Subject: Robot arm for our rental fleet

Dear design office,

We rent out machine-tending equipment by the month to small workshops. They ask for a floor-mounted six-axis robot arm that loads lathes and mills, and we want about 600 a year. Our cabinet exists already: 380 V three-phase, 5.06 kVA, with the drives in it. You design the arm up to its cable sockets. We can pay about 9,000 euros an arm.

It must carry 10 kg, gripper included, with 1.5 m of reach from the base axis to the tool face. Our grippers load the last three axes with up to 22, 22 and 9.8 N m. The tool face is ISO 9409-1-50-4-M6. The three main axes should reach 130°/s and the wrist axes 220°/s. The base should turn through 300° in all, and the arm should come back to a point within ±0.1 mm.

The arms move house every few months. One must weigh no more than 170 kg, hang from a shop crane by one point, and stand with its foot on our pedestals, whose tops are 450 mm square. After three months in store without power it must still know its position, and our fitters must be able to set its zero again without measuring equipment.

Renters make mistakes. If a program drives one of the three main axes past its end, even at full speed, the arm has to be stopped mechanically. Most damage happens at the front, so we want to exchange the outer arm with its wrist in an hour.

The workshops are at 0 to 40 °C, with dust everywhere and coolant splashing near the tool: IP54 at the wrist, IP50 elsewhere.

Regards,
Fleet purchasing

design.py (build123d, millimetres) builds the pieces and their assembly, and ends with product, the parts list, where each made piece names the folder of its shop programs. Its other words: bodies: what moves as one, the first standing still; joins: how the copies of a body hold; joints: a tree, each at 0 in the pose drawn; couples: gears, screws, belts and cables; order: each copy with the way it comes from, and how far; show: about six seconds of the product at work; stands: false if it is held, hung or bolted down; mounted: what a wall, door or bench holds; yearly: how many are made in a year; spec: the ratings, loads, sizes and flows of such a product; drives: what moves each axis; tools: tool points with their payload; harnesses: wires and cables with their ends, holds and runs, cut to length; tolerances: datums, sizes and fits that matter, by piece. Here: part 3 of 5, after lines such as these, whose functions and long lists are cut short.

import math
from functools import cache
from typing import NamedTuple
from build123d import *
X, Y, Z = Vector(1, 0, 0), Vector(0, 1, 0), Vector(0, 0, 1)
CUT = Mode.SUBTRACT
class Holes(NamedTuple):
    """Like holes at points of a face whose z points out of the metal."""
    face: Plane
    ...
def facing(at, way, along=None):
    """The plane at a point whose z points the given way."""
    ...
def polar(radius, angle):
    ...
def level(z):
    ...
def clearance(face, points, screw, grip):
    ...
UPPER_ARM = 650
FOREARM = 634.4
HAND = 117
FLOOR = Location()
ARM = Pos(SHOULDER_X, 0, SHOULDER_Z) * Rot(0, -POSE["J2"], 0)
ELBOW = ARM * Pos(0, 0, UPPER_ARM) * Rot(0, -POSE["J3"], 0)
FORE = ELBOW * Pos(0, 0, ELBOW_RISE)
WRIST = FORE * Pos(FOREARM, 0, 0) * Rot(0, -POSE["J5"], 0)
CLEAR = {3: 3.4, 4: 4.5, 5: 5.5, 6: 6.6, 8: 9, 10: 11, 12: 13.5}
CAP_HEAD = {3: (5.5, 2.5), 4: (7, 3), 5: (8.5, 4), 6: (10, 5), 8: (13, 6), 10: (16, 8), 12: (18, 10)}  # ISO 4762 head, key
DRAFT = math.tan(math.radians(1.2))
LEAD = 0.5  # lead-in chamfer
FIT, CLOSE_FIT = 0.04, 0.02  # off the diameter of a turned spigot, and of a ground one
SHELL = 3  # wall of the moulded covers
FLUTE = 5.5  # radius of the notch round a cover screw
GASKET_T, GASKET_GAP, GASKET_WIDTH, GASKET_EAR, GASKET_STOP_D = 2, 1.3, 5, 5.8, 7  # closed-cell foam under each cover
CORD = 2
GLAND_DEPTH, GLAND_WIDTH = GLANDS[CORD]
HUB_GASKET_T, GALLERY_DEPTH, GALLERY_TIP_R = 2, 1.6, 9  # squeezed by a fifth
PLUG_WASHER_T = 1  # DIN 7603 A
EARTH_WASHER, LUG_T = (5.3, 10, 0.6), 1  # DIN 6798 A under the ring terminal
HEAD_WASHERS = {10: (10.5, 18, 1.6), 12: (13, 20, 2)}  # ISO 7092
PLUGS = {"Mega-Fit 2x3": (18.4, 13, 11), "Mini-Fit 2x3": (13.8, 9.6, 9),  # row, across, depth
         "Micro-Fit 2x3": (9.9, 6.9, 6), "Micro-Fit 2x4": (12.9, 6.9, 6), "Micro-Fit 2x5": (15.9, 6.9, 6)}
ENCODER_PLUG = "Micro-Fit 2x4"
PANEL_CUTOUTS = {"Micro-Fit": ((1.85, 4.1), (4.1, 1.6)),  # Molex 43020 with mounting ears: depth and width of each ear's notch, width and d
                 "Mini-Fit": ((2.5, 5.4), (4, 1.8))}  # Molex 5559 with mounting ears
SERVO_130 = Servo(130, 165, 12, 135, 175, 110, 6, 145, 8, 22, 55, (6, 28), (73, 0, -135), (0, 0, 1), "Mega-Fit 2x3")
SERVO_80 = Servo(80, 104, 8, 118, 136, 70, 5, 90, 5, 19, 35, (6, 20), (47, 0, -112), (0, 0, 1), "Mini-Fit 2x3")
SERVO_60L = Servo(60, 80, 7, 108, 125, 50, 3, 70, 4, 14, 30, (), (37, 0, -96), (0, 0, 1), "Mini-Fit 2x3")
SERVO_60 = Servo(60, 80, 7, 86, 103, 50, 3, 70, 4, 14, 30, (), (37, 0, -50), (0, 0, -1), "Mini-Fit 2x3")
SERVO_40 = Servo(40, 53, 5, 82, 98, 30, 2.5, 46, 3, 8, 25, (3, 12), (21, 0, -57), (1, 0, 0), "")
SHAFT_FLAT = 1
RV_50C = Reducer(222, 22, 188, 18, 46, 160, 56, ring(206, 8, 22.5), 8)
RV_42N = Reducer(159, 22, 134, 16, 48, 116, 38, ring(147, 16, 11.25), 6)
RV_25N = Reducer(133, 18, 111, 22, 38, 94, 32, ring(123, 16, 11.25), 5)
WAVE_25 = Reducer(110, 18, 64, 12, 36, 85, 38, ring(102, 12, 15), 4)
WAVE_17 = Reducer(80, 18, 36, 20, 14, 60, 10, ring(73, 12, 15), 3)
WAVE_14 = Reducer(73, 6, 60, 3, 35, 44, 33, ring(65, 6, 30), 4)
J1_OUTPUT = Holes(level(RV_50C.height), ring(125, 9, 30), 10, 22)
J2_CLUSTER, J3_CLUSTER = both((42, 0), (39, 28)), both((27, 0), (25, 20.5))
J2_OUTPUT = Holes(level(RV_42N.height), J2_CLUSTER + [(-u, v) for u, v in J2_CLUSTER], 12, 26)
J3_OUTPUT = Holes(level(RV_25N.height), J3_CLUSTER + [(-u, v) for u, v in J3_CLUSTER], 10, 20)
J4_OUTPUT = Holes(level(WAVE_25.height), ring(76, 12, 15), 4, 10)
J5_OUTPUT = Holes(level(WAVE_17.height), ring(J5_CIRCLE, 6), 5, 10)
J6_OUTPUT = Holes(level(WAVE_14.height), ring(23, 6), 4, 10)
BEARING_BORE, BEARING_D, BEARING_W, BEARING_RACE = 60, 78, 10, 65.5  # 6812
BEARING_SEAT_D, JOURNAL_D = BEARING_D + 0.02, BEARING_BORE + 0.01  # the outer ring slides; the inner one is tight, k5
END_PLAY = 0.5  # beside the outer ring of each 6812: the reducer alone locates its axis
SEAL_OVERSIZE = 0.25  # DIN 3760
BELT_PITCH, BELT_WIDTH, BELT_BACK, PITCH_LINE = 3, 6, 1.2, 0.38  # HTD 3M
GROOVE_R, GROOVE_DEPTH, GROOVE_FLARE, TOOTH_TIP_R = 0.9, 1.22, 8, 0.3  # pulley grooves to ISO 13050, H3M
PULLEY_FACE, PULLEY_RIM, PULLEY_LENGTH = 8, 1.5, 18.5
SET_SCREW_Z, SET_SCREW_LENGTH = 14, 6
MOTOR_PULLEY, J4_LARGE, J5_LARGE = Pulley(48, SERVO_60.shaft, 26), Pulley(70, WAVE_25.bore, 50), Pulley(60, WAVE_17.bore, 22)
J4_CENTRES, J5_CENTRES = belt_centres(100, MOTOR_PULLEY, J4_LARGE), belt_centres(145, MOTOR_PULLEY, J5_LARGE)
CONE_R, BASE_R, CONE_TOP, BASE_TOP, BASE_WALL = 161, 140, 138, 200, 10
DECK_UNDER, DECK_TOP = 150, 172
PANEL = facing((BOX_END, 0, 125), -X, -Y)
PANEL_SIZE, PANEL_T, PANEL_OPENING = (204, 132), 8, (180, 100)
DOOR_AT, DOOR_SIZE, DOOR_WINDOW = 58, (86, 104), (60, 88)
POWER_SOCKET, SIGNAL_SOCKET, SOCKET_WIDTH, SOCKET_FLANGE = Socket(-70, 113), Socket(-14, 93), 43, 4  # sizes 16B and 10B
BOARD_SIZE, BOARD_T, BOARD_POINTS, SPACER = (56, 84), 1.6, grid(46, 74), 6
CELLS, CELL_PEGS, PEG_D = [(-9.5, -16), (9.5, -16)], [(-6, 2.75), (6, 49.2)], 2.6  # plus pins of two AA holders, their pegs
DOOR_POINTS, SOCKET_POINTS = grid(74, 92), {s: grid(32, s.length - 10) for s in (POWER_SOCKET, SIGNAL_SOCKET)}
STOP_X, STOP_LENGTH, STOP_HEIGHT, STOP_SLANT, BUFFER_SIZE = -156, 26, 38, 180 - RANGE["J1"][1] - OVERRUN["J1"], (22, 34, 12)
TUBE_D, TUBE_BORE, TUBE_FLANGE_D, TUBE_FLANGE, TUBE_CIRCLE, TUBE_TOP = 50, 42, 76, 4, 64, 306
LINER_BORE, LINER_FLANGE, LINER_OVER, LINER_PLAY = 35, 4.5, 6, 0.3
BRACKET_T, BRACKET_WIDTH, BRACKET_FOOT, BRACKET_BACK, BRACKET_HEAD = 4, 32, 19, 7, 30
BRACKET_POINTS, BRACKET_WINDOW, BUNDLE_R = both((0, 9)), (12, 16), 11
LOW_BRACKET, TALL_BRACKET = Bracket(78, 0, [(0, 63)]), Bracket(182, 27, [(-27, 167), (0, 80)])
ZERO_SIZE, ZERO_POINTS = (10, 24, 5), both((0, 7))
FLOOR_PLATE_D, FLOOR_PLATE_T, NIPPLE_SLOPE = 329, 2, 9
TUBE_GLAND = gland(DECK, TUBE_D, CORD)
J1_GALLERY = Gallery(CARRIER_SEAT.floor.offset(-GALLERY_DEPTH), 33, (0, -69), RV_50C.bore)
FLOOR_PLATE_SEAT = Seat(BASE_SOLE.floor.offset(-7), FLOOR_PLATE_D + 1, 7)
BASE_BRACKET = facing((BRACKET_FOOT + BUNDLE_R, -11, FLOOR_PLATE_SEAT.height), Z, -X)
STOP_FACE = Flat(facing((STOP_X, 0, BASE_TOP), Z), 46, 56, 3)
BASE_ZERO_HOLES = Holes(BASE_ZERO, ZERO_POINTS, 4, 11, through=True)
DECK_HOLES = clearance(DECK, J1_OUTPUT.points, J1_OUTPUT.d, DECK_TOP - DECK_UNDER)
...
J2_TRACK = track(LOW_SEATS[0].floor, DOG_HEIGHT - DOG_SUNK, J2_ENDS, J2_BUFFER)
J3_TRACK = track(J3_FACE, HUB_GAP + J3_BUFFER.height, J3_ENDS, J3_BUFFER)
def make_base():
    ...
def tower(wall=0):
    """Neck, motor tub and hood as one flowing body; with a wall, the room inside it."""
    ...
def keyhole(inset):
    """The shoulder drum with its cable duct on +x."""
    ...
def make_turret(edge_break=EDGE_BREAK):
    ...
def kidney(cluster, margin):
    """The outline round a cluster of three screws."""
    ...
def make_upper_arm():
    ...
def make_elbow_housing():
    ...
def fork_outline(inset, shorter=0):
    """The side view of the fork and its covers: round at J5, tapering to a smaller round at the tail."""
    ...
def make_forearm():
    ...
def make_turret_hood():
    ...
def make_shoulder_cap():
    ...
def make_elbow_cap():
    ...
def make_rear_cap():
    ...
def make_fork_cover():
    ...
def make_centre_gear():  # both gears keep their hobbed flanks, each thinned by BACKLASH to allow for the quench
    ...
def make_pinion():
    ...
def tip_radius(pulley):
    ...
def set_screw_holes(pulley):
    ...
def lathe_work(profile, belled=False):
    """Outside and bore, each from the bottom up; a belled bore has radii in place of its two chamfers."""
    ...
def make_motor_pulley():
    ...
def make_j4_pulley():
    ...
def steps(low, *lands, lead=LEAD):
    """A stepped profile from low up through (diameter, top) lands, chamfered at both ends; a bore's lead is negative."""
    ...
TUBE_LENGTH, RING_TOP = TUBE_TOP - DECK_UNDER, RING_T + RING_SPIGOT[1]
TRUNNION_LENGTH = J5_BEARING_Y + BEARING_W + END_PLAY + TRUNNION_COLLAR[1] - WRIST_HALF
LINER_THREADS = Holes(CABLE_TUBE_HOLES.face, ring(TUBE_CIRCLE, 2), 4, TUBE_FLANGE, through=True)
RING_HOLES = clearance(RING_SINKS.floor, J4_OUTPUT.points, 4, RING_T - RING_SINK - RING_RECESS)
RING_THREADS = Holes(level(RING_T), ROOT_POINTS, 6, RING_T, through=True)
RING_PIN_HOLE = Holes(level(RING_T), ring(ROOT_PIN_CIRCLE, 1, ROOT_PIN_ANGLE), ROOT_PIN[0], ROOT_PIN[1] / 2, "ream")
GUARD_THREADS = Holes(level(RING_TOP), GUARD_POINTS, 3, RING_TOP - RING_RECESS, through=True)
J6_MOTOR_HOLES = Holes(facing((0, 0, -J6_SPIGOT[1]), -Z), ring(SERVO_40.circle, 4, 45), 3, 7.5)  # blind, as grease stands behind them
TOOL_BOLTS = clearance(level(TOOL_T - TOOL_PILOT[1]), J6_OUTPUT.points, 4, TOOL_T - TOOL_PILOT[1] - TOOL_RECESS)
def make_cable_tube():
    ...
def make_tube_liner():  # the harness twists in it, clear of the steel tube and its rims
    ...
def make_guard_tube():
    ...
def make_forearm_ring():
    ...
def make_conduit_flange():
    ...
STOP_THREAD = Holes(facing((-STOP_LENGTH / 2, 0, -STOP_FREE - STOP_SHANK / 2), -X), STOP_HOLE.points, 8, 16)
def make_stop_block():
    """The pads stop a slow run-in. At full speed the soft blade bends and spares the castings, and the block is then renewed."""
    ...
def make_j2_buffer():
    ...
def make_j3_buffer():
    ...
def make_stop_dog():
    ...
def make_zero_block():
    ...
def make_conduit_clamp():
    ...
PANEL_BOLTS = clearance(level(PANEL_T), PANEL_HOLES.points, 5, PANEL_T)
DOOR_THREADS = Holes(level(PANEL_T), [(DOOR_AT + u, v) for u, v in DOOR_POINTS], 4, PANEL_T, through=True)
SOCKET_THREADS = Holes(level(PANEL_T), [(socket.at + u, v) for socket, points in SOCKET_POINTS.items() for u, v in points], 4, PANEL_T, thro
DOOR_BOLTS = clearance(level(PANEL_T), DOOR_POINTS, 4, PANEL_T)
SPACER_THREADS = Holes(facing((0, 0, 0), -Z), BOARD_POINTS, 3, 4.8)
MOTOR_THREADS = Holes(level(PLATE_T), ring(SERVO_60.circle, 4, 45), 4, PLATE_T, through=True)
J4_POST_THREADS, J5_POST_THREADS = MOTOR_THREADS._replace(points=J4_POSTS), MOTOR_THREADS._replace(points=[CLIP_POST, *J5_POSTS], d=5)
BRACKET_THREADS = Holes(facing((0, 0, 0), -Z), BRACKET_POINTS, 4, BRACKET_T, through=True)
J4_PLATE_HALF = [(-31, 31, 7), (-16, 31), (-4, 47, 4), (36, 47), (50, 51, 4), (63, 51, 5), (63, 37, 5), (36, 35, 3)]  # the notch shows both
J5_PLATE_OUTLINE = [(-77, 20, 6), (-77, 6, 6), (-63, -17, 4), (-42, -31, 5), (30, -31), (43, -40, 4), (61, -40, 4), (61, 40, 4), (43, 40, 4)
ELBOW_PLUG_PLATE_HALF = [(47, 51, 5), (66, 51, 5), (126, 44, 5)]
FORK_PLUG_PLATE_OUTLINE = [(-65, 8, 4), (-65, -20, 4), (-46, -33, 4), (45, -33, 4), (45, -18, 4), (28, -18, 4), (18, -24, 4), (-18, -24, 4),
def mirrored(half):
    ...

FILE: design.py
def connector_plate_blank():
    with BuildSketch() as sketch:
        RectangleRounded(*PANEL_SIZE, 6)
        with Locations((DOOR_AT, 0)):
            RectangleRounded(*DOOR_WINDOW, 4, mode=CUT)
        for socket in SOCKET_POINTS:
            add(oblong(35, socket.length - 27, 4, (socket.at, 0)), mode=CUT)
    return sketch.face()


def make_connector_plate():
    with BuildPart() as part:
        extrude(connector_plate_blank(), PANEL_T)
        machine(PANEL_BOLTS, DOOR_THREADS, SOCKET_THREADS)
    return part.part


def battery_door_blank():
    return oblong(*DOOR_SIZE, 5)


def make_battery_door():
    with BuildPart() as part:
        extrude(battery_door_blank(), PANEL_T)
        machine(DOOR_BOLTS, SPACER_THREADS)
    return part.part


def motor_plate_blank(corners, slots):
    """The slots let the motor slide to tension its belt."""
    with BuildSketch() as sketch:
        add(outline(corners))
        Circle(SERVO_60.pilot / 2 + 0.15, mode=CUT)
        with Locations(*slots):
            SlotCenterToCenter(SLOT_TRAVEL, CLEAR[4], mode=CUT)
    return sketch.face()


def make_j4_motor_plate():
    with BuildPart() as part:
        extrude(motor_plate_blank(mirrored(J4_PLATE_HALF), J4_PLATE_POINTS), PLATE_T)
        machine(MOTOR_THREADS, J4_POST_THREADS)
    return part.part


def make_j5_motor_plate():
    with BuildPart() as part:
        extrude(motor_plate_blank(J5_PLATE_OUTLINE, J5_PLATE_POINTS), PLATE_T)
        machine(MOTOR_THREADS, J5_POST_THREADS)
    return part.part


def plug_window(plug):
    """The panel cut-out of a plug housing: its two ears spring through notches at the ends of the row and grip the sheet from both sides."""
    row, across = (size + 0.3 for size in PLUGS[plug][:2])
    ear, catch = PANEL_CUTOUTS[plug.split()[0]]
    with BuildSketch() as sketch:
        Rectangle(across, row)
        Rectangle(ear[1], row + 2 * ear[0])
        Rectangle(across / 2 + catch[1], catch[0], align=(Align.MAX, Align.CENTER))
        fillet(sketch.vertices(), 0.25)
    return sketch.face()


def plug_plate_blank(corners, plugs, posts):
    """The fixed half of each plug pair is a housing with mounting ears, and snaps into its window."""
    with BuildSketch() as sketch:
        add(outline(corners))
        for plug, at in plugs.values():
            add(Pos(*at) * plug_window(plug), mode=CUT)
        with Locations(*posts.points):
            Circle(CLEAR[posts.d] / 2, mode=CUT)
    return sketch.face()


def elbow_plug_plate_blank():
    with BuildSketch() as sketch:
        add(plug_plate_blank(mirrored(ELBOW_PLUG_PLATE_HALF), ELBOW_PLUGS, J4_POST_THREADS))
        add(disc(GROMMET_HOLE / 2, (J4_CENTRES, 0)), mode=CUT)
    return sketch.face()


def make_elbow_plug_plate():
    with BuildPart() as part:
        raised(Plane.XY, elbow_plug_plate_blank(), 0, PLUG_PLATE_T)
    return part.part


def fork_plug_plate_blank():
    return plug_plate_blank(FORK_PLUG_PLATE_OUTLINE, FORK_PLUGS, J5_POST_THREADS._replace(points=J5_POSTS))


def make_fork_plug_plate():
    with BuildPart() as part:
        raised(Plane.XY, fork_plug_plate_blank(), 0, PLUG_PLATE_T)
    return part.part


def washer_plate_blank(cluster, washer, screw):
    with BuildSketch() as sketch:
        add(kidney(cluster, washer[0]))
        with Locations(*cluster):
            Circle(CLEAR[screw] / 2, mode=CUT)
    return sketch.face()


def make_j2_washer_plate():
    with BuildPart() as part:
        extrude(washer_plate_blank(J2_CLUSTER, J2_WASHER, J2_OUTPUT.d), J2_WASHER[1])
    return part.part


def make_j3_washer_plate():
    with BuildPart() as part:
        extrude(washer_plate_blank(J3_CLUSTER, J3_WASHER, J3_OUTPUT.d), J3_WASHER[1])
    return part.part


def j5_washer_plate_blank():
    with BuildSketch() as sketch:
        Circle((TRUNNION_PILOT[0] - 0.5) / 2)
        Circle(J5_SPIGOT[0] / 2 - 1, mode=CUT)
        with Locations(*J5_OUTPUT.points):
            Circle(CLEAR[J5_OUTPUT.d] / 2, mode=CUT)
    return sketch.face()


def make_j5_washer_plate():  # spreads the 10 kN of each screw on the wrist body, and carries the dowel that clocks it to the reducer
    with BuildPart() as part:
        extrude(j5_washer_plate_blank(), J5_WASHER_T)
        machine(J5_PIN_SEAT)
    return part.part


def bracket_upright(bracket):
    """The upright of a tie bracket above its bend; a cable tie goes through each window."""
    with BuildSketch() as sketch:
        with Locations((BRACKET_WIDTH / 2, bracket.height)):
            Rectangle(BRACKET_WIDTH, bracket.height - 2 * BRACKET_T, align=Align.MAX)
            Rectangle(BRACKET_WIDTH + bracket.flag, BRACKET_HEAD, align=Align.MAX)
        fillet(sketch.vertices().filter_by(lambda corner: corner.Y > BRACKET_HEAD), 4)
        with Locations(*bracket.windows):
            RectangleRounded(*BRACKET_WINDOW, 3, mode=CUT)
    return sketch.face()


def make_tie_bracket(bracket, holes):
    t, inner = BRACKET_T, BRACKET_FOOT - BRACKET_T
    with BuildPart() as part:
        raised(Plane.XZ, outline([(-BRACKET_BACK, 0), (BRACKET_FOOT, 0, 2 * t), (BRACKET_FOOT, 3 * t), (inner, 3 * t),
                                  (inner, t, t), (-BRACKET_BACK, t)]), -BRACKET_WIDTH / 2, BRACKET_WIDTH / 2)
        raised(Plane.YZ, bracket_upright(bracket), inner, BRACKET_FOOT)
        machine(holes)
    return part.part


def make_base_bracket():
    return make_tie_bracket(LOW_BRACKET, BRACKET_THREADS)


def make_turret_bracket():
    return make_tie_bracket(TALL_BRACKET, clearance(level(BRACKET_T), BRACKET_POINTS, 4, BRACKET_T))


def cover_gasket_blank(rim, holes):
    """A band inside a cover's rim(inset), with an ear round each of its collars."""
    with BuildSketch() as sketch:
        add(rim(0))
        add(rim(GASKET_WIDTH), mode=CUT)
        with Locations(*holes.points):
            Circle(GASKET_EAR)
            Circle(GASKET_STOP_D / 2 + 0.2, mode=CUT)
    return sketch.face()


def seam_rim(seam, inset, way):
    """The hood's outline on one of the two planes of its seam, from their corner onward."""
    plane = seam.offset(GASKET_GAP / 2)
    corner = plane.to_local_coords(SEAM.origin).X
    return plane.to_local_coords((tower(inset) & plane * oblong(400, 400, at=(corner + way * (200 + GASKET_GAP / 2), 0))).face())


def hood_foot_gasket_blank():
    return cover_gasket_blank(lambda i: seam_rim(HOOD_HOLES.face, i, -1), HOOD_HOLES)


def hood_arch_gasket_blank():
    with BuildSketch() as sketch:
        add(seam_rim(SEAM, 0, 1))
        add(seam_rim(SEAM, GASKET_WIDTH, 1), mode=CUT)
        with Locations(*HOOD_TOP_HOLE.points):
            Circle(FLUTE + SHELL)
            Circle(CLEAR[5] / 2, mode=CUT)
    return sketch.face()


def shoulder_gasket_blank():
    return cover_gasket_blank(lambda i: keyhole(i + DRUM_END * DRAFT), SHOULDER_CAP_HOLES)


def elbow_gasket_blank():
    return cover_gasket_blank(lambda i: disc(ELBOW_DRUM_R - 1 - i), ELBOW_CAP_HOLES)


def rear_gasket_blank():
    _, below, above, half = REAR_CAP[0]
    return cover_gasket_blank(lambda i: oval(below + i, above - i, half - i, HEAD[-2][5]), REAR_CAP_HOLES)


def fork_gasket_blank():
    return cover_gasket_blank(fork_outline, COVER_HOLES[0])


def make_cover_gasket(blank):
    with BuildPart() as part:
        raised(Plane.XY, blank, 0, GASKET_T)
    return part.part


def make_hood_foot_gasket():
    return make_cover_gasket(hood_foot_gasket_blank())


def make_hood_arch_gasket():
    return make_cover_gasket(hood_arch_gasket_blank())


def make_shoulder_gasket():
    return make_cover_gasket(shoulder_gasket_blank())


def make_elbow_gasket():
    return make_cover_gasket(elbow_gasket_blank())


def make_rear_gasket():
    return make_cover_gasket(rear_gasket_blank())


def make_fork_gasket():
    return make_cover_gasket(fork_gasket_blank())


def hub_gasket_blank(gallery):
    with BuildSketch() as sketch:
        add(teardrop(gallery.radius - 0.2, gallery.tip, GALLERY_TIP_R - 0.2))
        Circle(gallery.bore / 2, mode=CUT)
        SlotCenterPoint(Vector(gallery.tip) / 2, gallery.tip, GALLERY_TIP_R, mode=CUT)
    return sketch.face()


def make_hub_gasket(gallery):
    with BuildPart() as part:
        raised(Plane.XY, hub_gasket_blank(gallery), 0, HUB_GASKET_T)
    return part.part


def make_j1_hub_gasket():
    return make_hub_gasket(J1_GALLERY)

def make_j2_hub_gasket():
    return make_hub_gasket(J2_GALLERY)


def make_j3_hub_gasket():
    return make_hub_gasket(J3_GALLERY)


def floor_plate_blank():
    with BuildSketch() as sketch:
        Circle(FLOOR_PLATE_D / 2)
        with Locations(*FLOOR_PLATE_HOLES.points):
            Circle(CLEAR[5] / 2, mode=CUT)
        with Locations(*[FLOOR_PLATE_SEAT.floor.to_local_coords(BASE_BRACKET.from_local_coords(p)) for p in BRACKET_POINTS]):
            Circle(CLEAR[4] / 2, mode=CUT)
    return sketch.face()


def make_floor_plate():  # keeps dust out of the base
    with BuildPart() as part:
        extrude(floor_plate_blank(), FLOOR_PLATE_T)
    return part.part


def make_battery_board():
    with BuildPart() as part:
        with BuildSketch():
            Rectangle(*BOARD_SIZE)
            with Locations(*BOARD_POINTS):
                Circle(1.6, mode=CUT)
            with Locations(*CELLS), Locations(*CELL_PEGS):
                Circle(PEG_D / 2, mode=CUT)
        extrude(amount=BOARD_T)
    return part.part


# ---------------------------------------------------------------- bought motors and reducers

BOUGHT_FIT, PILOT_FIT = 0.02, 0.05  # off shafts, and off the large reducers' pilots
O_RINGS = {"Tube": (TUBE_D, CORD), "Main motor": (SERVO_130.pilot, CORD), "J3 motor": (SERVO_80.pilot, CORD),  # bore, cord
           "J6 motor": J6_MOTOR_RING, "J6": J6_RING, "Wrist": WRIST_RING,
           **{axis: (unit.body_d - 2 * GLAND_DEPTH, CORD) for axis, unit in (("J1", RV_50C), ("J2", RV_42N), ("J3", RV_25N))}}
SLEEVE_LOW, SLEEVE_FLANGE = 226, (92, 10)
SLEEVE_THREADS = Holes(level(GEAR_Z), GEAR_POINTS, 5, SLEEVE_FLANGE[1], through=True)
INPUT_NOSE = 23


def groove(d, r, z):
    """The profile points of an O-ring groove in a pilot of radius r for a bore d, upward."""
    root, half = d / 2 - GLAND_DEPTH, GLAND_WIDTH / 2
    return [(r, z - half), (root, z - half), (root, z + half), (r, z + half)]


def shoulder(servo):
    """Where the collar on a motor's shaft ends."""
    return servo.reach - servo.key[1] - 7.5 if servo.key else servo.spigot + 1


def end_thread(servo):
    return Holes(level(servo.reach), [(0, 0)], servo.key[0], 2.8 * servo.key[0])


def key_seat(servo):
    return facing((servo.shaft / 2 - 0.6 * servo.key[0], 0, shoulder(servo) + 4 + servo.key[1] / 2), X, Z)


def sockets(servo):
    """Plug and mouth of a motor's power socket and of its encoder socket."""
    return [(plug, facing(Vector(servo.socket) + Y * side * (PLUGS[plug][0] / 2 + 1.2), Vector(servo.out), Y))
            for plug, side in ((servo.plug, 1), (ENCODER_PLUG, -1))]


def rotor_profile(servo, journal_gap=0, air_gap=0):
    journal, core = servo.shaft / 2 + 2 + journal_gap, 0.25 * servo.square + air_gap
    back, front = -0.72 * servo.body - air_gap, -0.16 * servo.body + air_gap
    return [(0, -servo.body - journal_gap), (journal, -servo.body - journal_gap), (journal, back), (core, back), (core, front), (journal, front),
            (journal, shoulder(servo))]


@cache
def make_motor(servo):
    pilot = servo.pilot / 2 - BOUGHT_FIT / 2
    relief = servo.circle - CAP_HEAD[servo.screw][0] - 2
    with BuildPart() as part:
        with BuildSketch():
            Rectangle(servo.square, servo.square)
            Circle(servo.corners / 2, mode=Mode.INTERSECT)
            with PolarLocations(servo.circle / 2, 4, 45):
                Circle(CLEAR[servo.screw] / 2, mode=CUT)
        extrude(amount=-servo.flange)
        with BuildSketch():  # stator and brake
            Rectangle(servo.square, servo.square)
            Rectangle(relief, relief, rotation=45, mode=Mode.INTERSECT)
        extrude(amount=-servo.body)
        turned(Plane.XY, [(0, -servo.length), (0.36 * servo.square, -servo.length, 4), (0.36 * servo.square, -servo.body), (0, -servo.body)])  # encoder
        turned(Plane.XY, [(0, 0), (pilot, 0), (pilot, servo.spigot - LEAD), (pilot - LEAD, servo.spigot), (0, servo.spigot)])
        if servo.plug:
            (x, _, z), (row, across, depth) = servo.socket, PLUGS[servo.plug]
            with Locations((0, row + 2.4, z - servo.out[2] * (depth + 5) / 2)):
                Box(x + across / 2 + 1.2, row + PLUGS[ENCODER_PLUG][0] + 4.8, depth + 5, align=(Align.MIN, Align.MAX, Align.CENTER))
            for plug, mouth in sockets(servo):
                raised(mouth, oblong(PLUGS[plug][0] + 0.4, PLUGS[plug][1] + 0.4), -PLUGS[plug][2] - 0.2, 1, CUT)
        else:
            raised(facing(servo.socket, X, Z), oblong(14, 10, 2), -3, 0)
        turned(Plane.XY, rotor_profile(servo, 0.03, 0.6) + [(0, shoulder(servo))], CUT)
    return part.part


@cache
def make_rotor(servo):
    r = (servo.shaft - BOUGHT_FIT) / 2
    with BuildPart() as part:
        turned(facing((0, 0, 0), Z, -X), rotor_profile(servo) + [(r, shoulder(servo)), (r, servo.reach - LEAD), (r - LEAD, servo.reach), (0, servo.reach)])
        if servo.key:
            with BuildSketch(key_seat(servo)):
                SlotOverall(servo.key[1], servo.key[0])
            extrude(amount=servo.key[0], mode=CUT)
            machine(end_thread(servo))
        else:
            raised(Plane.XY, oblong(4, servo.shaft, at=(servo.shaft / 2 - SHAFT_FLAT + 2, 0)), shoulder(servo) + 3, servo.reach, CUT)
    return part.part


@cache
def make_key(servo):
    with BuildPart() as part:
        with BuildSketch():
            SlotOverall(servo.key[1], servo.key[0])
        extrude(amount=servo.key[0])
    return part.part


def make_reducer_input(servo, lands):
    """The input gear or wave generator that comes with a reducer, keyed to the motor's shaft."""
    with BuildPart() as part:
        lathe_work((steps(shoulder(servo), *lands), steps(shoulder(servo), (servo.shaft, servo.reach + 0.5), (CLEAR[servo.key[0]], lands[-1][1]), lead=-0.2)))
        top = key_seat(servo).origin.X + servo.key[0] + 0.3
        raised(Plane.XY, oblong(top, servo.key[0], at=(top / 2, 0)), shoulder(servo), servo.reach + 0.5, CUT)
    return part.part


def carrier_profile(unit, gap=0):
    """Both carrier halves, with the two main bearings and the disc pack between them as lands."""
    r, low, high = (unit.output_d - PILOT_FIT) / 2 + gap, 2 - unit.back, unit.height
    return [(r, low - 100 * gap), (r, low + 4 - gap), (r + 5, low + 4 - gap), (r + 5, low + 14 + gap), (r + 2, low + 14 + gap), (r + 2, high - 22 - gap),
            (r + 5, high - 22 - gap), (r + 5, high - 12 + gap), (r, high - 12 + gap), (r, high - LEAD), (r - LEAD, high)]


def make_cycloidal_case(unit):
    r, flange = (unit.body_d - PILOT_FIT) / 2, unit.flange_d / 2
    bore = carrier_profile(unit, 0.03)
    with BuildPart() as part:
        turned(Plane.XY, [(0, -unit.back), (r - LEAD, -unit.back), (r, LEAD - unit.back), *groove(unit.body_d, r, -unit.back / 2), (r, 0),
                          (flange, 0), (flange, unit.flange), (r, unit.flange), (r, unit.height - 4), (0, unit.height - 4)])
        turned(Plane.XY, [(0, bore[0][1]), *bore, (0, unit.height)], CUT)
        machine(clearance(level(unit.flange), unit.points, unit.screw, unit.flange))
    return part.part


def make_cycloidal_carrier(unit, threads, recess=0):
    with BuildPart() as part:
        lathe_work((carrier_profile(unit), [(unit.bore / 2, 2 - unit.back), (unit.bore / 2, unit.height)]))
        if recess:
            raised(Plane.XY, disc(GEAR_BORE / 2 + 0.02), -unit.back, recess + 0.03, CUT)
        machine(threads)
    return part.part


def make_centre_sleeve():
    top = J1_BEARING_Z - END_PLAY + BEARING_W
    with BuildPart() as part:
        lathe_work((steps(SLEEVE_LOW, (GEAR_BORE - BOUGHT_FIT, GEAR_Z - SLEEVE_FLANGE[1]), (SLEEVE_FLANGE[0], GEAR_Z), (GEAR_BORE - BOUGHT_FIT, J1_BEARING_Z - END_PLAY),
                          (JOURNAL_D, top)), steps(SLEEVE_LOW, (TUBE_D + 3, top), lead=-LEAD)))
        machine(SLEEVE_THREADS)
    return part.part


WAVE_RACE = {WAVE_25.flange_d: (2, 7, 14), WAVE_17.flange_d: (-15, -9, -3), WAVE_14.flange_d: (2, 21, 28)}  # start of the output, its roller race


def output_profile(unit, gap=0):
    """Flexible spline and output ring, with the crossed-roller race as a land."""
    r, (start, low, high) = (unit.output_d - BOUGHT_FIT) / 2 + gap, WAVE_RACE[unit.flange_d]
    return [(0, start - 10 * gap), (r, start - 10 * gap), (r, low - gap), (r + 3, low - gap), (r + 3, high + gap), (r, high + gap),
            (r, unit.height - LEAD), (r - LEAD, unit.height), (0, unit.height)]


def make_wave_case(unit, low, lands, flange_face, *grooves):
    with BuildPart() as part:
        lathe_work((steps(low, *lands), [(unit.bore / 2 + 0.02, low), (unit.bore / 2 + 0.02, lands[-1][1])]))
        turned(Plane.XY, output_profile(unit, 0.03), CUT)
        bosses(flange_face, unit.points, CAP_HEAD[unit.screw][0] + 2, 0, unit.height, CUT)
        machine(clearance(flange_face, unit.points, unit.screw, unit.flange), *grooves)
    return part.part


def make_wave_output(unit, holes, cup, hub=0, spigot=()):
    with BuildPart() as part:
        turned(Plane.XY, output_profile(unit))
        for d, top in cup:
            raised(Plane.XY, disc(d / 2 + 0.02), -unit.back, top, CUT)
        if hub:
            turned(level(unit.height), [(hub / 2, 0), (hub / 2, -2.5), (unit.output_d, -2.5), (unit.output_d, 0)], CUT)
            turned(level(unit.height), [(0, -1), *steps(-1, (spigot[0] - BOUGHT_FIT, spigot[1])), (0, spigot[1])])
        machine(*holes)
    return part.part


def make_wave_generator(unit, low, lands, bore, flat):
    """Input shaft and cam in their own bearings, with a flat for the pulley."""
    with BuildPart() as part:
        lathe_work((steps(low, *lands), [(bore / 2, low), (bore / 2, lands[-1][1])]))
        raised(Plane.XY, oblong(4, unit.bore, at=(unit.bore / 2 - SHAFT_FLAT + 2, 0)), low, low + flat, CUT)
    return part.part


def make_j2_input_gear():
    return make_reducer_input(SERVO_130, [(RV_42N.bore - 2, SERVO_130.reach + 7), (26, SERVO_130.reach + INPUT_NOSE)])


def make_j3_input_gear():
    return make_reducer_input(SERVO_80, [(RV_25N.bore - 2, SERVO_80.reach + 7), (22, SERVO_80.reach + INPUT_NOSE)])


def make_j4_reducer():
    return make_wave_case(WAVE_25, -WAVE_25.back, [(WAVE_25.body_d, 0), (WAVE_25.flange_d - BOUGHT_FIT, WAVE_25.flange)], level(WAVE_25.flange))


def make_j4_reducer_output():
    return make_wave_output(WAVE_25, [J4_OUTPUT], [(62, 20), (WAVE_25.bore, WAVE_25.height)])


def make_j4_wave_generator():
    shaft = WAVE_25.bore - BOUGHT_FIT
    return make_wave_generator(WAVE_25, -40, [(shaft, 1.8), (46, 9), (61, 19.9), (shaft, WAVE_25.height - 2)], GUARD_D + 2, 22)


def make_j5_reducer():
    back = facing((0, 0, -WAVE_17.flange), -Z)
    return make_wave_case(WAVE_17, -WAVE_17.back, [(WAVE_17.body_d, -WAVE_17.flange), (WAVE_17.flange_d, 0), (J5_PILOT[0] - BOUGHT_FIT, J5_PILOT[1])], back)


def make_j5_reducer_output():
    return make_wave_output(WAVE_17, [J5_OUTPUT, J5_PIN_HOLE], [(42, -4), (WAVE_17.bore, 3)], J5_HUB_D, J5_SPIGOT)


def make_j5_wave_generator():
    shaft = WAVE_17.bore - BOUGHT_FIT
    return make_wave_generator(WAVE_17, -40, [(shaft, -15.2), (18, -12), (41, -4.1), (shaft, 2)], 0, 16)


def make_j6_reducer():
    lands = [(J6_PILOT_D - BOUGHT_FIT, 0), (WAVE_14.flange_d, WAVE_14.flange), (WAVE_14.body_d, WAVE_14.height - TOOL_RECESS - 1)]
    return make_wave_case(WAVE_14, -WAVE_14.back, lands, level(WAVE_14.flange), J6_ZERO_GROOVE)


def make_j6_reducer_output():
    return make_wave_output(WAVE_14, [J6_OUTPUT], [(WAVE_14.bore, 21)])


def make_j6_wave_generator():
    return make_reducer_input(SERVO_40, [(16, 14), (WAVE_14.bore - 1, 21), (16, SERVO_40.reach + 3)])


def make_belt(small, large, centres):
    """Its teeth are drawn on the free spans only."""
    big, little = tip_radius(large), tip_radius(small)
    lean = math.degrees(math.acos((big - little) / centres))
    with BuildPart() as part:
        with BuildSketch():
            add(teardrop(big + BELT_BACK, (centres, 0), little + BELT_BACK))
            add(teardrop(big, (centres, 0), little), mode=CUT)
            for side in (1, -1):
                start, way = Vector(polar(big - 0.3, side * lean)), Vector(polar(1, side * (lean - 90)))
                with Locations(*[start + way * run for run in range(12, int(centres) - 11, BELT_PITCH)]):
                    Circle(GROOVE_R - 0.05)
        extrude(amount=BELT_WIDTH / 2, both=True)
    return part.part


# ---------------------------------------------------------------- standard parts

@cache
def make_screw(d, length, button=False):
    """ISO 4762, or ISO 7380 with a button head."""
    head_d, key = CAP_HEAD[d]
    crown = [(0.875 * d, 0), (0.875 * d, 0.1 * d), (0.7 * d, 0.38 * d), (0.42 * d, 0.55 * d)] if button else [(head_d / 2, 0), (head_d / 2, 0.9 * d), (0.45 * head_d, d)]
    top = crown[-1][1]
    with BuildPart() as part:
        turned(Plane.XY, [(0, -length), (d / 2 - 0.4, -length), (d / 2, 0.4 - length), (d / 2, 0), *crown, (0, top)])
        with BuildSketch(level(top)):
            RegularPolygon((key - button) / 2, 6, major_radius=False)
        extrude(amount=-0.55 * top, mode=CUT)
    return part.part


@cache
def make_set_screw():
    with BuildPart() as part:
        turned(Plane.XY, [(0, -SET_SCREW_LENGTH), (1.5, -SET_SCREW_LENGTH), (2, 0.5 - SET_SCREW_LENGTH), (2, 0), (0, 0)])
        with BuildSketch():
            RegularPolygon(1, 6, major_radius=False)
        extrude(amount=-2, mode=CUT)
    return part.part


def make_dowel(d, length):
    with BuildPart() as part:
        turned(Plane.XY, [(0, 0), *steps(0, (d, length)), (0, length)])
    return part.part


STUD = {3: 4, 4: 6, 5: 7}
BOARD_SPACER_THREAD = Holes(level(SPACER), [(0, 0)], 3, 5.2, through=True)


@cache
def make_spacer(d, length, depth=8):
    with BuildPart() as part:
        with BuildSketch():
            RegularPolygon(CAP_HEAD[d][0] / 2, 6, major_radius=False)
        extrude(amount=length)
        raised(Plane.XY, disc(d / 2), -STUD[d], 0)
        machine(BOARD_SPACER_THREAD._replace(face=level(length), d=d, depth=depth))
    return part.part


@cache
def make_ring(bore, outside, width, edge=0.3):
    with BuildPart() as part:
        lathe_work((steps(0, (outside, width), lead=edge), steps(0, (bore, width), lead=-edge)))
    return part.part


def ball_row(gap=0):
    """The outside of a bearing's inner ring, with its row of balls as a land."""
    r, low, high = BEARING_RACE / 2 + gap, BEARING_W / 2 - 2 - gap, BEARING_W / 2 + 2 + gap
    return [(r, 0), (r, low), (r + 4, low), (r + 4, high), (r, high), (r, BEARING_W)]


def make_bearing_inner_ring():
    with BuildPart() as part:
        lathe_work((ball_row(), steps(0, (BEARING_BORE, BEARING_W), lead=-0.3)))
    return part.part


def make_bearing_outer_ring():
    with BuildPart() as part:
        lathe_work((steps(0, (BEARING_D, BEARING_W), lead=0.3), ball_row(0.03)))
    return part.part


def make_lip_seal(shaft, outside, width):
    r, rim = shaft / 2, (outside + SEAL_OVERSIZE) / 2
    with BuildPart() as part:
        turned(Plane.XY, [(r + 1, 0), (rim, 0), (rim, width), (rim - 1.5, width), (rim - 1.5, 1.5), (r + 2.5, 1.5), (r + 2, width - 1), (r + 0.6, width - 1), (r - 0.3, width - 2)])
    return part.part


@cache
def make_o_ring(name):
    bore, cord = O_RINGS[name]
    with BuildPart() as part:
        Torus((bore + cord) / 2, cord / 2)
    return part.part


def make_grease_nipple():
    """DIN 71412 A, M8, with a long neck."""
    with BuildPart() as part:
        turned(Plane.XY, [(0, -5.5), (4, -5.5), (4, 15), (2.2, 19), (3.25, 21.5), (2.2, 24), (0, 24)])
        with BuildSketch():
            RegularPolygon(5, 6, major_radius=False)
        extrude(amount=9)
    return part.part


def make_cable_clip():
    loop = CLIP_BORE / 2 + CLIP_T
    with BuildPart() as part:
        raised(Plane.XY, oblong(CLIP_REACH + CLIP_WIDTH / 2, CLIP_WIDTH, at=(CLIP_REACH / 2 - CLIP_WIDTH / 4, 0)), 0, 2 * CLIP_T)
        for d, mode in ((2 * loop, Mode.ADD), (CLIP_BORE, CUT)):
            bosses(Plane.XZ, [(CLIP_REACH, loop)], d, -CLIP_WIDTH / 2, CLIP_WIDTH / 2, mode)
        machine(clearance(level(2 * CLIP_T), [(0, 0)], J5_POST_THREADS.d, 2 * CLIP_T))
    return part.part


def make_buffer():
    with BuildPart() as part:
        extrude(oblong(*BUFFER_SIZE[:2], 2), BUFFER_SIZE[2])
    return part.part


ELBOW_GROMMET, WRIST_GROMMET = CLIP_BORE, 5  # bores


def make_grommet(bore):
    """It is slit, to go round the laid wires; drawn shut."""
    lip = GROMMET_HOLE + 4
    with BuildPart() as part:
        lathe_work((steps(-GROMMET_LIP, (lip, 0), (GROMMET_HOLE, PLUG_PLATE_T), (lip, PLUG_PLATE_T + GROMMET_LIP), lead=1.5),
                    steps(-GROMMET_LIP, (bore, PLUG_PLATE_T + GROMMET_LIP), lead=-1)))
    return part.part


def make_conduit_seal():
    """Shuts a conduit flange round the bundle, and its collar seals the flange to the casting. It is slit; drawn shut."""
    with BuildPart() as part:
        lathe_work((steps(0, (CONDUIT_SEAL_COLLAR, HUB_GASKET_T), (CONDUIT_D + 1, CONDUIT_END)), steps(0, (CONDUIT_BORE, CONDUIT_END - 6), (CONDUIT_SEAL_BORE, CONDUIT_END), lead=-1)))
    return part.part


SOCKET_BACK = 12


def make_socket(socket):
    with BuildPart() as part:
        raised(Plane.XY, oblong(SOCKET_WIDTH, socket.length, 4), 0, SOCKET_FLANGE)
        raised(Plane.XY, oblong(SOCKET_WIDTH, socket.length - 20, 4), SOCKET_FLANGE, 28)
        raised(Plane.XY, oblong(36, socket.length - 29, 2), 12, 28, CUT)
        raised(Plane.XY, oblong(33, socket.length - 35, 2), -SOCKET_BACK, 24)
        for side in (-1, 1):  # pins of the locking levers
            bosses(facing((0, 0, 18), X * side), [(s * (socket.length / 2 - 26), 0) for s in (-1, 1)], 6, 20, 26)
        machine(clearance(level(SOCKET_FLANGE), SOCKET_POINTS[socket], 4, SOCKET_FLANGE))
    return part.part


# ---------------------------------------------------------------- where the units sit

def place(frame, plane):
    return frame * plane.location


def amid(frame, recess):
    """Where an O-ring lies in its gland or groove."""
    return place(frame, recess.floor.offset(recess.height / 2))


def in_gap(frame, face):
    """Where a foam gasket lies between a face and its cover."""
    return place(frame, face.offset((GASKET_GAP - GASKET_T) / 2))


J1_UNIT, J2_UNIT, J3_UNIT = J1_FACE.location, J2_FACE.location, place(ELBOW, J3_FACE)
J2_CARRIER, J3_CARRIER = place(ARM, facing((0, DRUM_START, 0), -Y)), place(ARM, facing((0, J3_Y, UPPER_ARM), -Y))
J4_UNIT, J5_UNIT, J6_UNIT = place(ELBOW, J4_SEAT.floor), place(FORE, facing(J5_FACE.origin, Y)), place(WRIST, WRIST_FACE.floor.offset(J6_FLANGE_T))
J5_DRIVEN = place(WRIST, facing((0, J5_Y, 0), Y))
MOTORS = {  # servo, place
    "J1": (SERVO_130, facing(J1_MOTOR_FACE.floor.origin, -Z, Y).location),
    "J2": (SERVO_130, facing(J2_MOTOR_FACE.floor.origin, -Y, LOBE_WAY).location),
    "J3": (SERVO_80, place(ELBOW, facing(J3_MOTOR_FACE.floor.origin, -Y, -X))),
    "J4": (SERVO_60L, place(ELBOW, facing(J4_PLATE.offset(PLATE_T).origin, X, Z))),
    "J5": (SERVO_60, place(FORE, J5_PLATE)),
    "J6": (SERVO_40, place(WRIST, WRIST_FACE.floor.offset(-J6_SPIGOT[1])))}
M1, M2, M3, M4, M5, M6 = (at for _, at in MOTORS.values())
PULLEYS = {
    "Motor pulley-1": (MOTOR_PULLEY, place(ELBOW, J4_PLATE.offset(J4_PLATE_X - J4_BELT_X - PULLEY_FACE / 2))),
    "J4 pulley": (J4_LARGE, place(ELBOW, J4_AXIS.offset(J4_BELT_X - PULLEY_FACE / 2))),
    "Motor pulley-2": (MOTOR_PULLEY, place(FORE, facing((J5_MOTOR_X, J5_BELT_Y - PULLEY_FACE / 2, 0), Y))),
    "J5 pulley": (J5_LARGE, place(FORE, facing((FOREARM, J5_BELT_Y + PULLEY_FACE / 2, 0), -Y)))}
SET_SCREWS = [place(at, holes.face.offset(-sunk)) for pulley, at in PULLEYS.values() for holes, sunk in zip(set_screw_holes(pulley), (SHAFT_FLAT, BOUGHT_FIT / 2))]
PINION_Z = J1_MOTOR_Z - shoulder(SERVO_130) - PINION_LENGTH
PINION_AT, CENTRE_AT = Pos(J1_MOTOR_X, 0, PINION_Z) * Rot(0, 0, 90), Rot(0, 0, -90 * PINION_TEETH / GEAR_TEETH)
RING_AT, TOOL_AT = place(FORE, J6_AXIS.offset(RING_X)), place(WRIST, J6_AXIS.offset(HAND - TOOL_T))
DOOR = PANEL.location * Pos(DOOR_AT, 0, PANEL_T)
POWER_AT, SIGNAL_AT = (PANEL.location * Pos(socket.at, 0, PANEL_T) for socket in SOCKET_POINTS)
DOOR_BACK = place(DOOR, SPACER_THREADS.face)
PORTS = [TURRET_PORT.location, place(ELBOW, ELBOW_PORT)]
ELBOW_POST = BOARD_SPACER_THREAD._replace(face=level(J4_POST_LENGTH), d=J4_POST_THREADS.d, depth=8)
FORK_POST, CLIP_POST_THREAD = (ELBOW_POST._replace(face=level(length), d=J5_POST_THREADS.d) for length in (J5_POST_LENGTH, CLIP_POST_LENGTH))
ELBOW_POSTS_AT = place(ELBOW, J4_PLATE.offset(PLATE_T))
CLIP_POST_AT, *FORK_POSTS_AT = (place(M5, facing((*p, 0), -Z)) for p in J5_POST_THREADS.points)
ELBOW_PLUGS_AT, FORK_PLUGS_AT = place(ELBOW_POSTS_AT, ELBOW_POST.face), M5 * Pos(0, 0, -J5_POST_LENGTH - PLUG_PLATE_T)
CLIP_AT = place(CLIP_POST_AT, CLIP_POST_THREAD.face) * Rot(0, 0, CLIP_ANGLE)
TRUNNION_AT = place(WRIST, WRIST_SIDES[1].floor)
SPOOL_AT, J6_FLANGE_AT = TRUNNION_AT * Pos(0, 0, TRUNNION_LENGTH), place(WRIST, WRIST_FACE.floor)
GROMMETS = [ELBOW_PLUGS_AT * Pos(J4_CENTRES, 0), TRUNNION_AT * Pos(0, 0, -TRUNNION_PILOT[1])]
BEARINGS = [Pos(0, 0, J1_BEARING_Z - END_PLAY), place(FORE, J5_BEARING_SEAT.floor.offset(END_PLAY))]
J1_BUFFERS = [facing((STOP_X, s * stop_half(0), BASE_TOP + (STOP_HEIGHT + HUB_GAP) / 2), Y.rotate(Axis.Z, -s * STOP_SLANT) * s, X.rotate(Axis.Z, -s * STOP_SLANT)).location
              for s in (-1, 1)]
J2_BUFFERS, J3_BUFFERS = ([place(frame, way.floor) * at for at in (Pos(0, 0, buffer.height) * Rot(0, 0, ends[0]) * Rot(180, 0, 0), Rot(0, 0, ends[1]))]
                          for frame, way, ends, buffer in ((ARM, J2_TRACK, J2_ENDS, J2_BUFFER), (ELBOW, J3_TRACK, J3_ENDS, J3_BUFFER)))
EARTHS = [("base", FLOOR, EARTH_HOLE), ("upper arm", ARM, ARM_EARTH_HOLE)]
SQUEEZED = Pos(0, 0, (GALLERY_DEPTH - HUB_GASKET_T) / 2)
ZEROS = [("base", FLOOR, BASE_ZERO_HOLES), ("turret", FLOOR, TURRET_ZERO_HOLES), *[("upper arm", ARM, h) for h in ARM_ZERO_HOLES], ("elbow", ELBOW, ELBOW_ZERO_HOLES)]


class Screws(NamedTuple):
    """Like screws: their length, what they clamp, and (body, frame, tapped holes) for each group."""
    length: float
    grip: float
    groups: list
    button: bool = False
    grade: str = ""


REDUCER_GRADE = "12.9 zinc flake"  # these screws carry an axis's reversing torque by friction alone
SCREWS = {
    "J1 output screw": Screws(40, DECK_HOLES.depth, [("base", J1_UNIT, J1_OUTPUT)], grade=REDUCER_GRADE),
    "J1 case screw": Screws(40, RV_50C.flange, [("turret", FLOOR, J1_CASE_HOLES)], grade=REDUCER_GRADE),
    "Centre gear screw, thread lock": Screws(16, GEAR_WEB, [("J1 centre", CENTRE_AT, SLEEVE_THREADS)]),
    "Pinion screw, thread lock": Screws(16, WASHER_T + 0.5, [("J1 rotor", M1, end_thread(SERVO_130))]),
    "Main motor screw": Screws(25, SERVO_130.flange, [("turret", FLOOR, J1_MOTOR_HOLES), ("turret", FLOOR, J2_MOTOR_HOLES)]),
    "Cable tube screw": Screws(12, TUBE_FLANGE, [("base", FLOOR, TUBE_HOLES)]),

    "Liner screw, nylon patch": Screws(8, LINER_FLANGE, [("base", Pos(0, 0, DECK_UNDER), LINER_THREADS)]),
    "Base bracket screw": Screws(8, FLOOR_PLATE_T, [("base", BASE_BRACKET.location, BRACKET_THREADS)]),
    "Turret bracket screw": Screws(12, BRACKET_T, [("turret", FLOOR, TURRET_BRACKET_HOLES)]),
    "Earth screw": Screws(10, EARTH_WASHER[2] + LUG_T, EARTHS),
    "Stop screw": Screws(35, STOP_HOLE.depth, [("base", STOP_FACE.floor.location, STOP_THREAD)]),
    "Dog screw, thread lock": Screws(45, DOG_GRIP, [("turret", FLOOR, DOG_HOLES)]),
    "Panel screw": Screws(16, PANEL_T, [("base", FLOOR, PANEL_HOLES)]),
    "Door screw": Screws(14, PANEL_T, [("base", PANEL.location, DOOR_THREADS)]),
    "Socket screw": Screws(10, SOCKET_FLANGE, [("base", PANEL.location, SOCKET_THREADS)]),
    "Board screw": Screws(6, BOARD_T, [("base", DOOR_BACK, BOARD_SPACER_THREAD._replace(points=BOARD_POINTS))]),
    "J2 case screw": Screws(35, RV_42N.flange, [("turret", FLOOR, J2_CASE_HOLES)], grade=REDUCER_GRADE),
    "J2 output screw": Screws(50, ARM_HOLES[0].depth + J2_WASHER[1] + HEAD_WASHERS[J2_OUTPUT.d][2], [("upper arm", J2_CARRIER, J2_OUTPUT)], grade=REDUCER_GRADE),
    "Input gear screw, thread lock": Screws(35, INPUT_NOSE, [("J2 rotor", M2, end_thread(SERVO_130)), ("J3 rotor", M3, end_thread(SERVO_80))]),
    "J3 case screw": Screws(30, RV_25N.flange, [("elbow", ELBOW, J3_CASE_HOLES)], grade=REDUCER_GRADE),
    "J3 output screw": Screws(35, ARM_HOLES[1].depth + J3_WASHER[1] + HEAD_WASHERS[J3_OUTPUT.d][2], [("upper arm", J3_CARRIER, J3_OUTPUT)], grade=REDUCER_GRADE),
    "J3 motor screw": Screws(20, SERVO_80.flange, [("elbow", ELBOW, J3_MOTOR_HOLES)]),
    "J4 case screw": Screws(25, WAVE_25.flange, [("elbow", ELBOW, J4_CASE_HOLES)]),
    "J4 output screw": Screws(12, RING_HOLES.depth, [("forearm", J4_UNIT, J4_OUTPUT)]),
    "Guard tube screw, nylon patch": Screws(10, GUARD_FLANGE[1], [("forearm", RING_AT, GUARD_THREADS)]),
    "Forearm screw": Screws(25, ROOT_T, [("forearm", RING_AT, RING_THREADS)]),
    "Wrist motor screw": Screws(12, SERVO_60.flange, [("elbow", place(ELBOW, J4_PLATE), MOTOR_THREADS), ("forearm", M5, MOTOR_THREADS._replace(face=facing((0, 0, 0), -Z)))]),
    "Motor plate screw, thread lock": Screws(12, PLATE_T, [("elbow", ELBOW, J4_PLATE_HOLES), ("forearm", FORE, J5_PLATE_HOLES)]),
    "Clip screw": Screws(8, 2 * CLIP_T, [("forearm", CLIP_POST_AT, CLIP_POST_THREAD)]),
    "Elbow post screw": Screws(8, PLUG_PLATE_T, [("elbow", ELBOW_POSTS_AT, ELBOW_POST._replace(points=J4_POSTS))]),
    "Fork post screw": Screws(8, PLUG_PLATE_T, [("forearm", at, FORK_POST) for at in FORK_POSTS_AT]),
    "J5 case screw, thread lock": Screws(25, WAVE_17.flange, [("forearm", FORE, J5_CASE_HOLES)]),
    "J5 output screw, thread lock": Screws(18, J5_WALL + J5_WASHER_T, [("wrist", J5_DRIVEN, J5_OUTPUT)], grade="12.9"),  # 10 N m
    "Trunnion screw": Screws(30, TRUNNION_LENGTH, [("wrist", WRIST, TRUNNION_HOLES)]),
    "J6 motor screw": Screws(10, SERVO_40.flange, [("wrist", J6_FLANGE_AT, J6_MOTOR_HOLES)]),
    "Generator screw, thread lock": Screws(10, 3, [("J6 rotor", M6, end_thread(SERVO_40))]),
    "J6 case screw": Screws(25, J6_FLANGE_T + WAVE_14.flange, [("wrist", WRIST, J6_CASE_HOLES)]),
    "J6 output screw": Screws(12, TOOL_BOLTS.depth, [("flange", J6_UNIT, J6_OUTPUT)], grade=REDUCER_GRADE),
    "Conduit flange screw": Screws(12, FITTING_T, [("turret", FLOOR, TURRET_PORT_HOLES), ("elbow", ELBOW, ELBOW_PORT_HOLES)]),
    "Clamp screw": Screws(16, CLAMP_HOLES.depth, [("upper arm", place(ARM, c), CLAMP_THREADS) for c in CLAMPS]),
    "Zero block screw": Screws(12, ZERO_SIZE[2], ZEROS),
    "Cover screw, nylon patch": Screws(12, SHELL + GASKET_GAP, [("turret", FLOOR, HOOD_HOLES), ("turret", FLOOR, HOOD_TOP_HOLE), ("turret", FLOOR, SHOULDER_CAP_HOLES),
                                      ("elbow", ELBOW, ELBOW_CAP_HOLES), ("elbow", ELBOW, REAR_CAP_HOLES)]),
    "Fork cover screw, nylon patch": Screws(12, SHELL + GASKET_GAP, [("forearm", FORE, h) for h in COVER_HOLES]),
    "Floor plate screw": Screws(10, FLOOR_PLATE_T, [("base", FLOOR, FLOOR_PLATE_HOLES)]),
    "Grease plug": Screws(12, PLUG_WASHER_T, [("upper arm", ARM, h) for h in ARM_GREASE_HOLES], True),
    "Drain plug": Screws(10, PLUG_WASHER_T, [("turret", FLOOR, J1_GREASE_HOLE), ("turret", FLOOR, J2_DRAIN_HOLE), ("elbow", ELBOW, J3_DRAIN_HOLE),
                                             ("turret", FLOOR, J1_VENT_HOLE)], True)}


def plug_washers(name):
    return [place(frame, holes.face) * Pos(*holes.points[0]) * make_ring(holes.d + 0.2, holes.d + 4, PLUG_WASHER_T) for _, frame, holes in SCREWS[name].groups]


def head_washers(name):
    (_, frame, holes), = SCREWS[name].groups
    size = HEAD_WASHERS[holes.d]
    return [place(frame, holes.face) * Pos(*p, SCREWS[name].grip - size[2]) * make_ring(*size) for p in holes.points]


def screws(name):
    kind = SCREWS[name]
    return [place(frame, holes.face) * Pos(*p, kind.grip) * make_screw(holes.d, kind.length, kind.button) for _, frame, holes in kind.groups for p in holes.points]


if __name__ == "__main__":
    fork_cover, fork_gasket, j2_buffer, j3_buffer = make_fork_cover(), make_fork_gasket(), make_j2_buffer(), make_j3_buffer()
    zero_block, conduit_flange, conduit_clamp = make_zero_block(), make_conduit_flange(), make_conduit_clamp()
    j2_washer_plate, j3_washer_plate, motor_pulley, buffer = make_j2_washer_plate(), make_j3_washer_plate(), make_motor_pulley(), make_buffer()
    assembly = Compound(children=[
        FLOOR * make_base(),  # Base-1
        PANEL.location * make_connector_plate(),  # Connector plate-1
        POWER_AT * make_socket(POWER_SOCKET),  # Power socket-1
        SIGNAL_AT * make_socket(SIGNAL_SOCKET),  # Signal socket-1
        DOOR * make_battery_door(),  # Battery door-1
        *[DOOR_BACK * Pos(*p) * make_spacer(3, SPACER, BOARD_SPACER_THREAD.depth) for p in BOARD_POINTS],  # Board spacer
        DOOR_BACK * Pos(0, 0, SPACER) * make_battery_board(),  # Battery board-1
        STOP_FACE.floor.location * make_stop_block(),  # Stop block-1
        *[at * buffer for at in J1_BUFFERS],  # Stop buffer
        DOG_POCKET.floor.location * make_stop_dog(),  # Stop dog-1
        *[at * j2_buffer for at in J2_BUFFERS],  # J2 buffer
        place(ARM, PIN_HOLE.face) * Pos(*PIN_HOLE.points[0], -PIN_SUNK) * make_dowel(DOG_WIDTH + CLOSE_FIT, PIN_LENGTH),  # Stop pin-1
        *[at * j3_buffer for at in J3_BUFFERS],  # J3 buffer
        NIPPLE_SEAT.floor.location * make_grease_nipple(),  # Grease nipple-1
        Pos(0, 0, DECK_UNDER) * make_cable_tube(),  # Cable tube-1
        Pos(0, 0, DECK_UNDER - TUBE_FLANGE) * make_tube_liner(),  # Tube liner-1
        amid(FLOOR, TUBE_GLAND) * make_o_ring("Tube"),  # Tube O-ring-1
        FLOOR_PLATE_SEAT.floor.location * make_floor_plate(),  # Floor plate-1
        *[place(frame, holes.face) * make_ring(*EARTH_WASHER, 0.1) for _, frame, holes in EARTHS],  # Earth lock washer
        place(FLOOR, J1_GALLERY.floor) * SQUEEZED * make_j1_hub_gasket(),  # J1 hub gasket-1
        place(ARM, J2_GALLERY.floor) * SQUEEZED * make_j2_hub_gasket(),  # J2 hub gasket-1
        place(ARM, J3_GALLERY.floor) * SQUEEZED * make_j3_hub_gasket(),  # J3 hub gasket-1
        BASE_BRACKET.location * make_base_bracket(),  # Base bracket-1
        TURRET_BRACKET.location * make_turret_bracket(),  # Turret bracket-1
        FLOOR * make_turret(),  # Turret-1
        FLOOR * make_turret_hood(),  # Turret hood-1
        place(FLOOR, HOOD_HOLES.face) * make_hood_foot_gasket(),  # Hood foot gasket-1
        place(FLOOR, SEAM) * make_hood_arch_gasket(),  # Hood arch gasket-1
        place(FLOOR, SHOULDER_CAP_HOLES.face.offset(GASKET_GAP)) * make_shoulder_cap(),  # Shoulder cap-1
        place(FLOOR, SHOULDER_CAP_HOLES.face) * make_shoulder_gasket(),  # Shoulder gasket-1
        J1_UNIT * make_cycloidal_case(RV_50C),  # J1 reducer-1
        J1_UNIT * make_cycloidal_carrier(RV_50C, J1_OUTPUT, J1_FACE.origin.Z - SLEEVE_LOW),  # J1 reducer carrier-1
        CENTRE_AT * make_centre_sleeve(),  # J1 reducer input-1
        CENTRE_AT * Pos(0, 0, GEAR_Z) * make_centre_gear(),  # Centre gear-1
        PINION_AT * make_pinion(),  # Pinion-1
        PINION_AT * Pos(0, 0, -WASHER_T) * make_ring(CLEAR[6], 30, WASHER_T),  # Pinion washer-1
        J1_SEAL_SEAT.floor.location * make_lip_seal(TUBE_D, J1_SEAL_D, J1_SEAL_W),  # J1 shaft seal-1
        *[at * make_bearing_inner_ring() for at in BEARINGS],  # Bearing inner ring
        *[at * make_bearing_outer_ring() for at in BEARINGS],  # Bearing outer ring
        *[at * make_motor(SERVO_130) for at in (M1, M2)],  # Main motor
        *[at * make_rotor(SERVO_130) for at in (M1, M2)],  # Main rotor
        *[place(at, key_seat(SERVO_130)) * make_key(SERVO_130) for at in (M1, M2)],  # Main key
        *[amid(FLOOR, seat) * make_o_ring("Main motor") for seat in (J1_MOTOR_GLAND, J2_MOTOR_GLAND)],  # Main motor O-ring
        J1_UNIT * Pos(0, 0, -RV_50C.back / 2) * make_o_ring("J1"),  # J1 O-ring-1
        J2_UNIT * Pos(0, 0, -RV_42N.back / 2) * make_o_ring("J2"),  # J2 O-ring-1
        J3_UNIT * Pos(0, 0, -RV_25N.back / 2) * make_o_ring("J3"),  # J3 O-ring-1
        amid(ELBOW, J3_MOTOR_GLAND) * make_o_ring("J3 motor"),  # J3 motor O-ring-1
        J2_UNIT * make_cycloidal_case(RV_42N),  # J2 reducer-1
        J2_CARRIER * make_cycloidal_carrier(RV_42N, J2_OUTPUT),  # J2 reducer carrier-1
        M2 * make_j2_input_gear(),  # J2 input gear-1
        ARM * make_upper_arm(),  # Upper arm-1
        *[place(ARM, LOW_PAD) * Rot(0, 0, a) * j2_washer_plate for a in (0, 180)],  # J2 washer plate
        *[place(ARM, TOP_PAD) * Rot(0, 0, a) * j3_washer_plate for a in (0, 180)],  # J3 washer plate
        *[place(ARM, plane) * conduit_clamp for plane in CLAMPS],  # Conduit clamp
        *[at * conduit_flange for at in PORTS],  # Conduit flange
        *[at * SQUEEZED * make_conduit_seal() for at in PORTS],  # Conduit seal
        *[place(frame, holes.face) * zero_block for _, frame, holes in ZEROS],  # Zero block
        ELBOW * make_elbow_housing(),  # Elbow housing-1
        place(ELBOW, ELBOW_CAP_HOLES.face.offset(GASKET_GAP)) * make_elbow_cap(),  # Elbow cap-1
        place(ELBOW, ELBOW_CAP_HOLES.face) * make_elbow_gasket(),  # Elbow gasket-1
        place(ELBOW, REAR.offset(GASKET_GAP)) * make_rear_cap(),  # Rear cap-1
        place(ELBOW, REAR) * make_rear_gasket(),  # Rear gasket-1
        J3_UNIT * make_cycloidal_case(RV_25N),  # J3 reducer-1
        J3_CARRIER * make_cycloidal_carrier(RV_25N, J3_OUTPUT),  # J3 reducer carrier-1
        M3 * make_j3_input_gear(),  # J3 input gear-1
        M3 * make_motor(SERVO_80),  # J3 motor-1
        M3 * make_rotor(SERVO_80),  # J3 rotor-1
        place(M3, key_seat(SERVO_80)) * make_key(SERVO_80),  # J3 key-1
        J4_UNIT * make_j4_reducer(),  # J4 reducer-1
        J4_UNIT * make_j4_reducer_output(),  # J4 reducer output-1
        J4_UNIT * make_j4_wave_generator(),  # J4 wave generator-1
        place(ELBOW, facing(NOSE_FACE.floor.origin, -X)) * make_lip_seal(WAVE_25.output_d, WAVE_25.flange_d, 6),  # J4 shaft seal-1
        M4 * make_motor(SERVO_60L),  # J4 motor-1
        M4 * make_rotor(SERVO_60L),  # J4 rotor-1
        place(ELBOW, J4_PLATE) * make_j4_motor_plate(),  # J4 motor plate-1
        *[ELBOW_POSTS_AT * Pos(*p) * make_spacer(ELBOW_POST.d, J4_POST_LENGTH) for p in J4_POSTS],  # Elbow tie post
        ELBOW_PLUGS_AT * make_elbow_plug_plate(),  # Elbow plug plate-1
        GROMMETS[0] * make_grommet(ELBOW_GROMMET),  # Elbow grommet-1
        *[at * motor_pulley for pulley, at in PULLEYS.values() if pulley == MOTOR_PULLEY],  # Motor pulley
        PULLEYS["J4 pulley"][1] * make_j4_pulley(),  # J4 pulley-1
        place(FORE, facing((J4_BELT_X, 0, 0), X, -Z)) * make_belt(MOTOR_PULLEY, J4_LARGE, J4_CENTRES),  # J4 belt-1
        RING_AT * make_forearm_ring(),  # Forearm ring-1
        RING_AT * Pos(0, 0, RING_TOP) * make_guard_tube(),  # Guard tube-1
        place(RING_AT, RING_PIN_HOLE.face) * Pos(*RING_PIN_HOLE.points[0], -RING_PIN_HOLE.depth) * make_dowel(*ROOT_PIN),  # Forearm dowel-1
        FORE * make_forearm(),  # Forearm-1
        *[in_gap(FORE, side) * fork_gasket for side in FORK_SIDES],  # Fork gasket
        *[place(FORE, side.offset(GASKET_GAP)) * fork_cover for side in FORK_SIDES],  # Fork cover
        J5_UNIT * make_j5_reducer(),  # J5 reducer-1
        J5_DRIVEN * make_j5_reducer_output(),  # J5 reducer output-1
        J5_UNIT * make_j5_wave_generator(),  # J5 wave generator-1
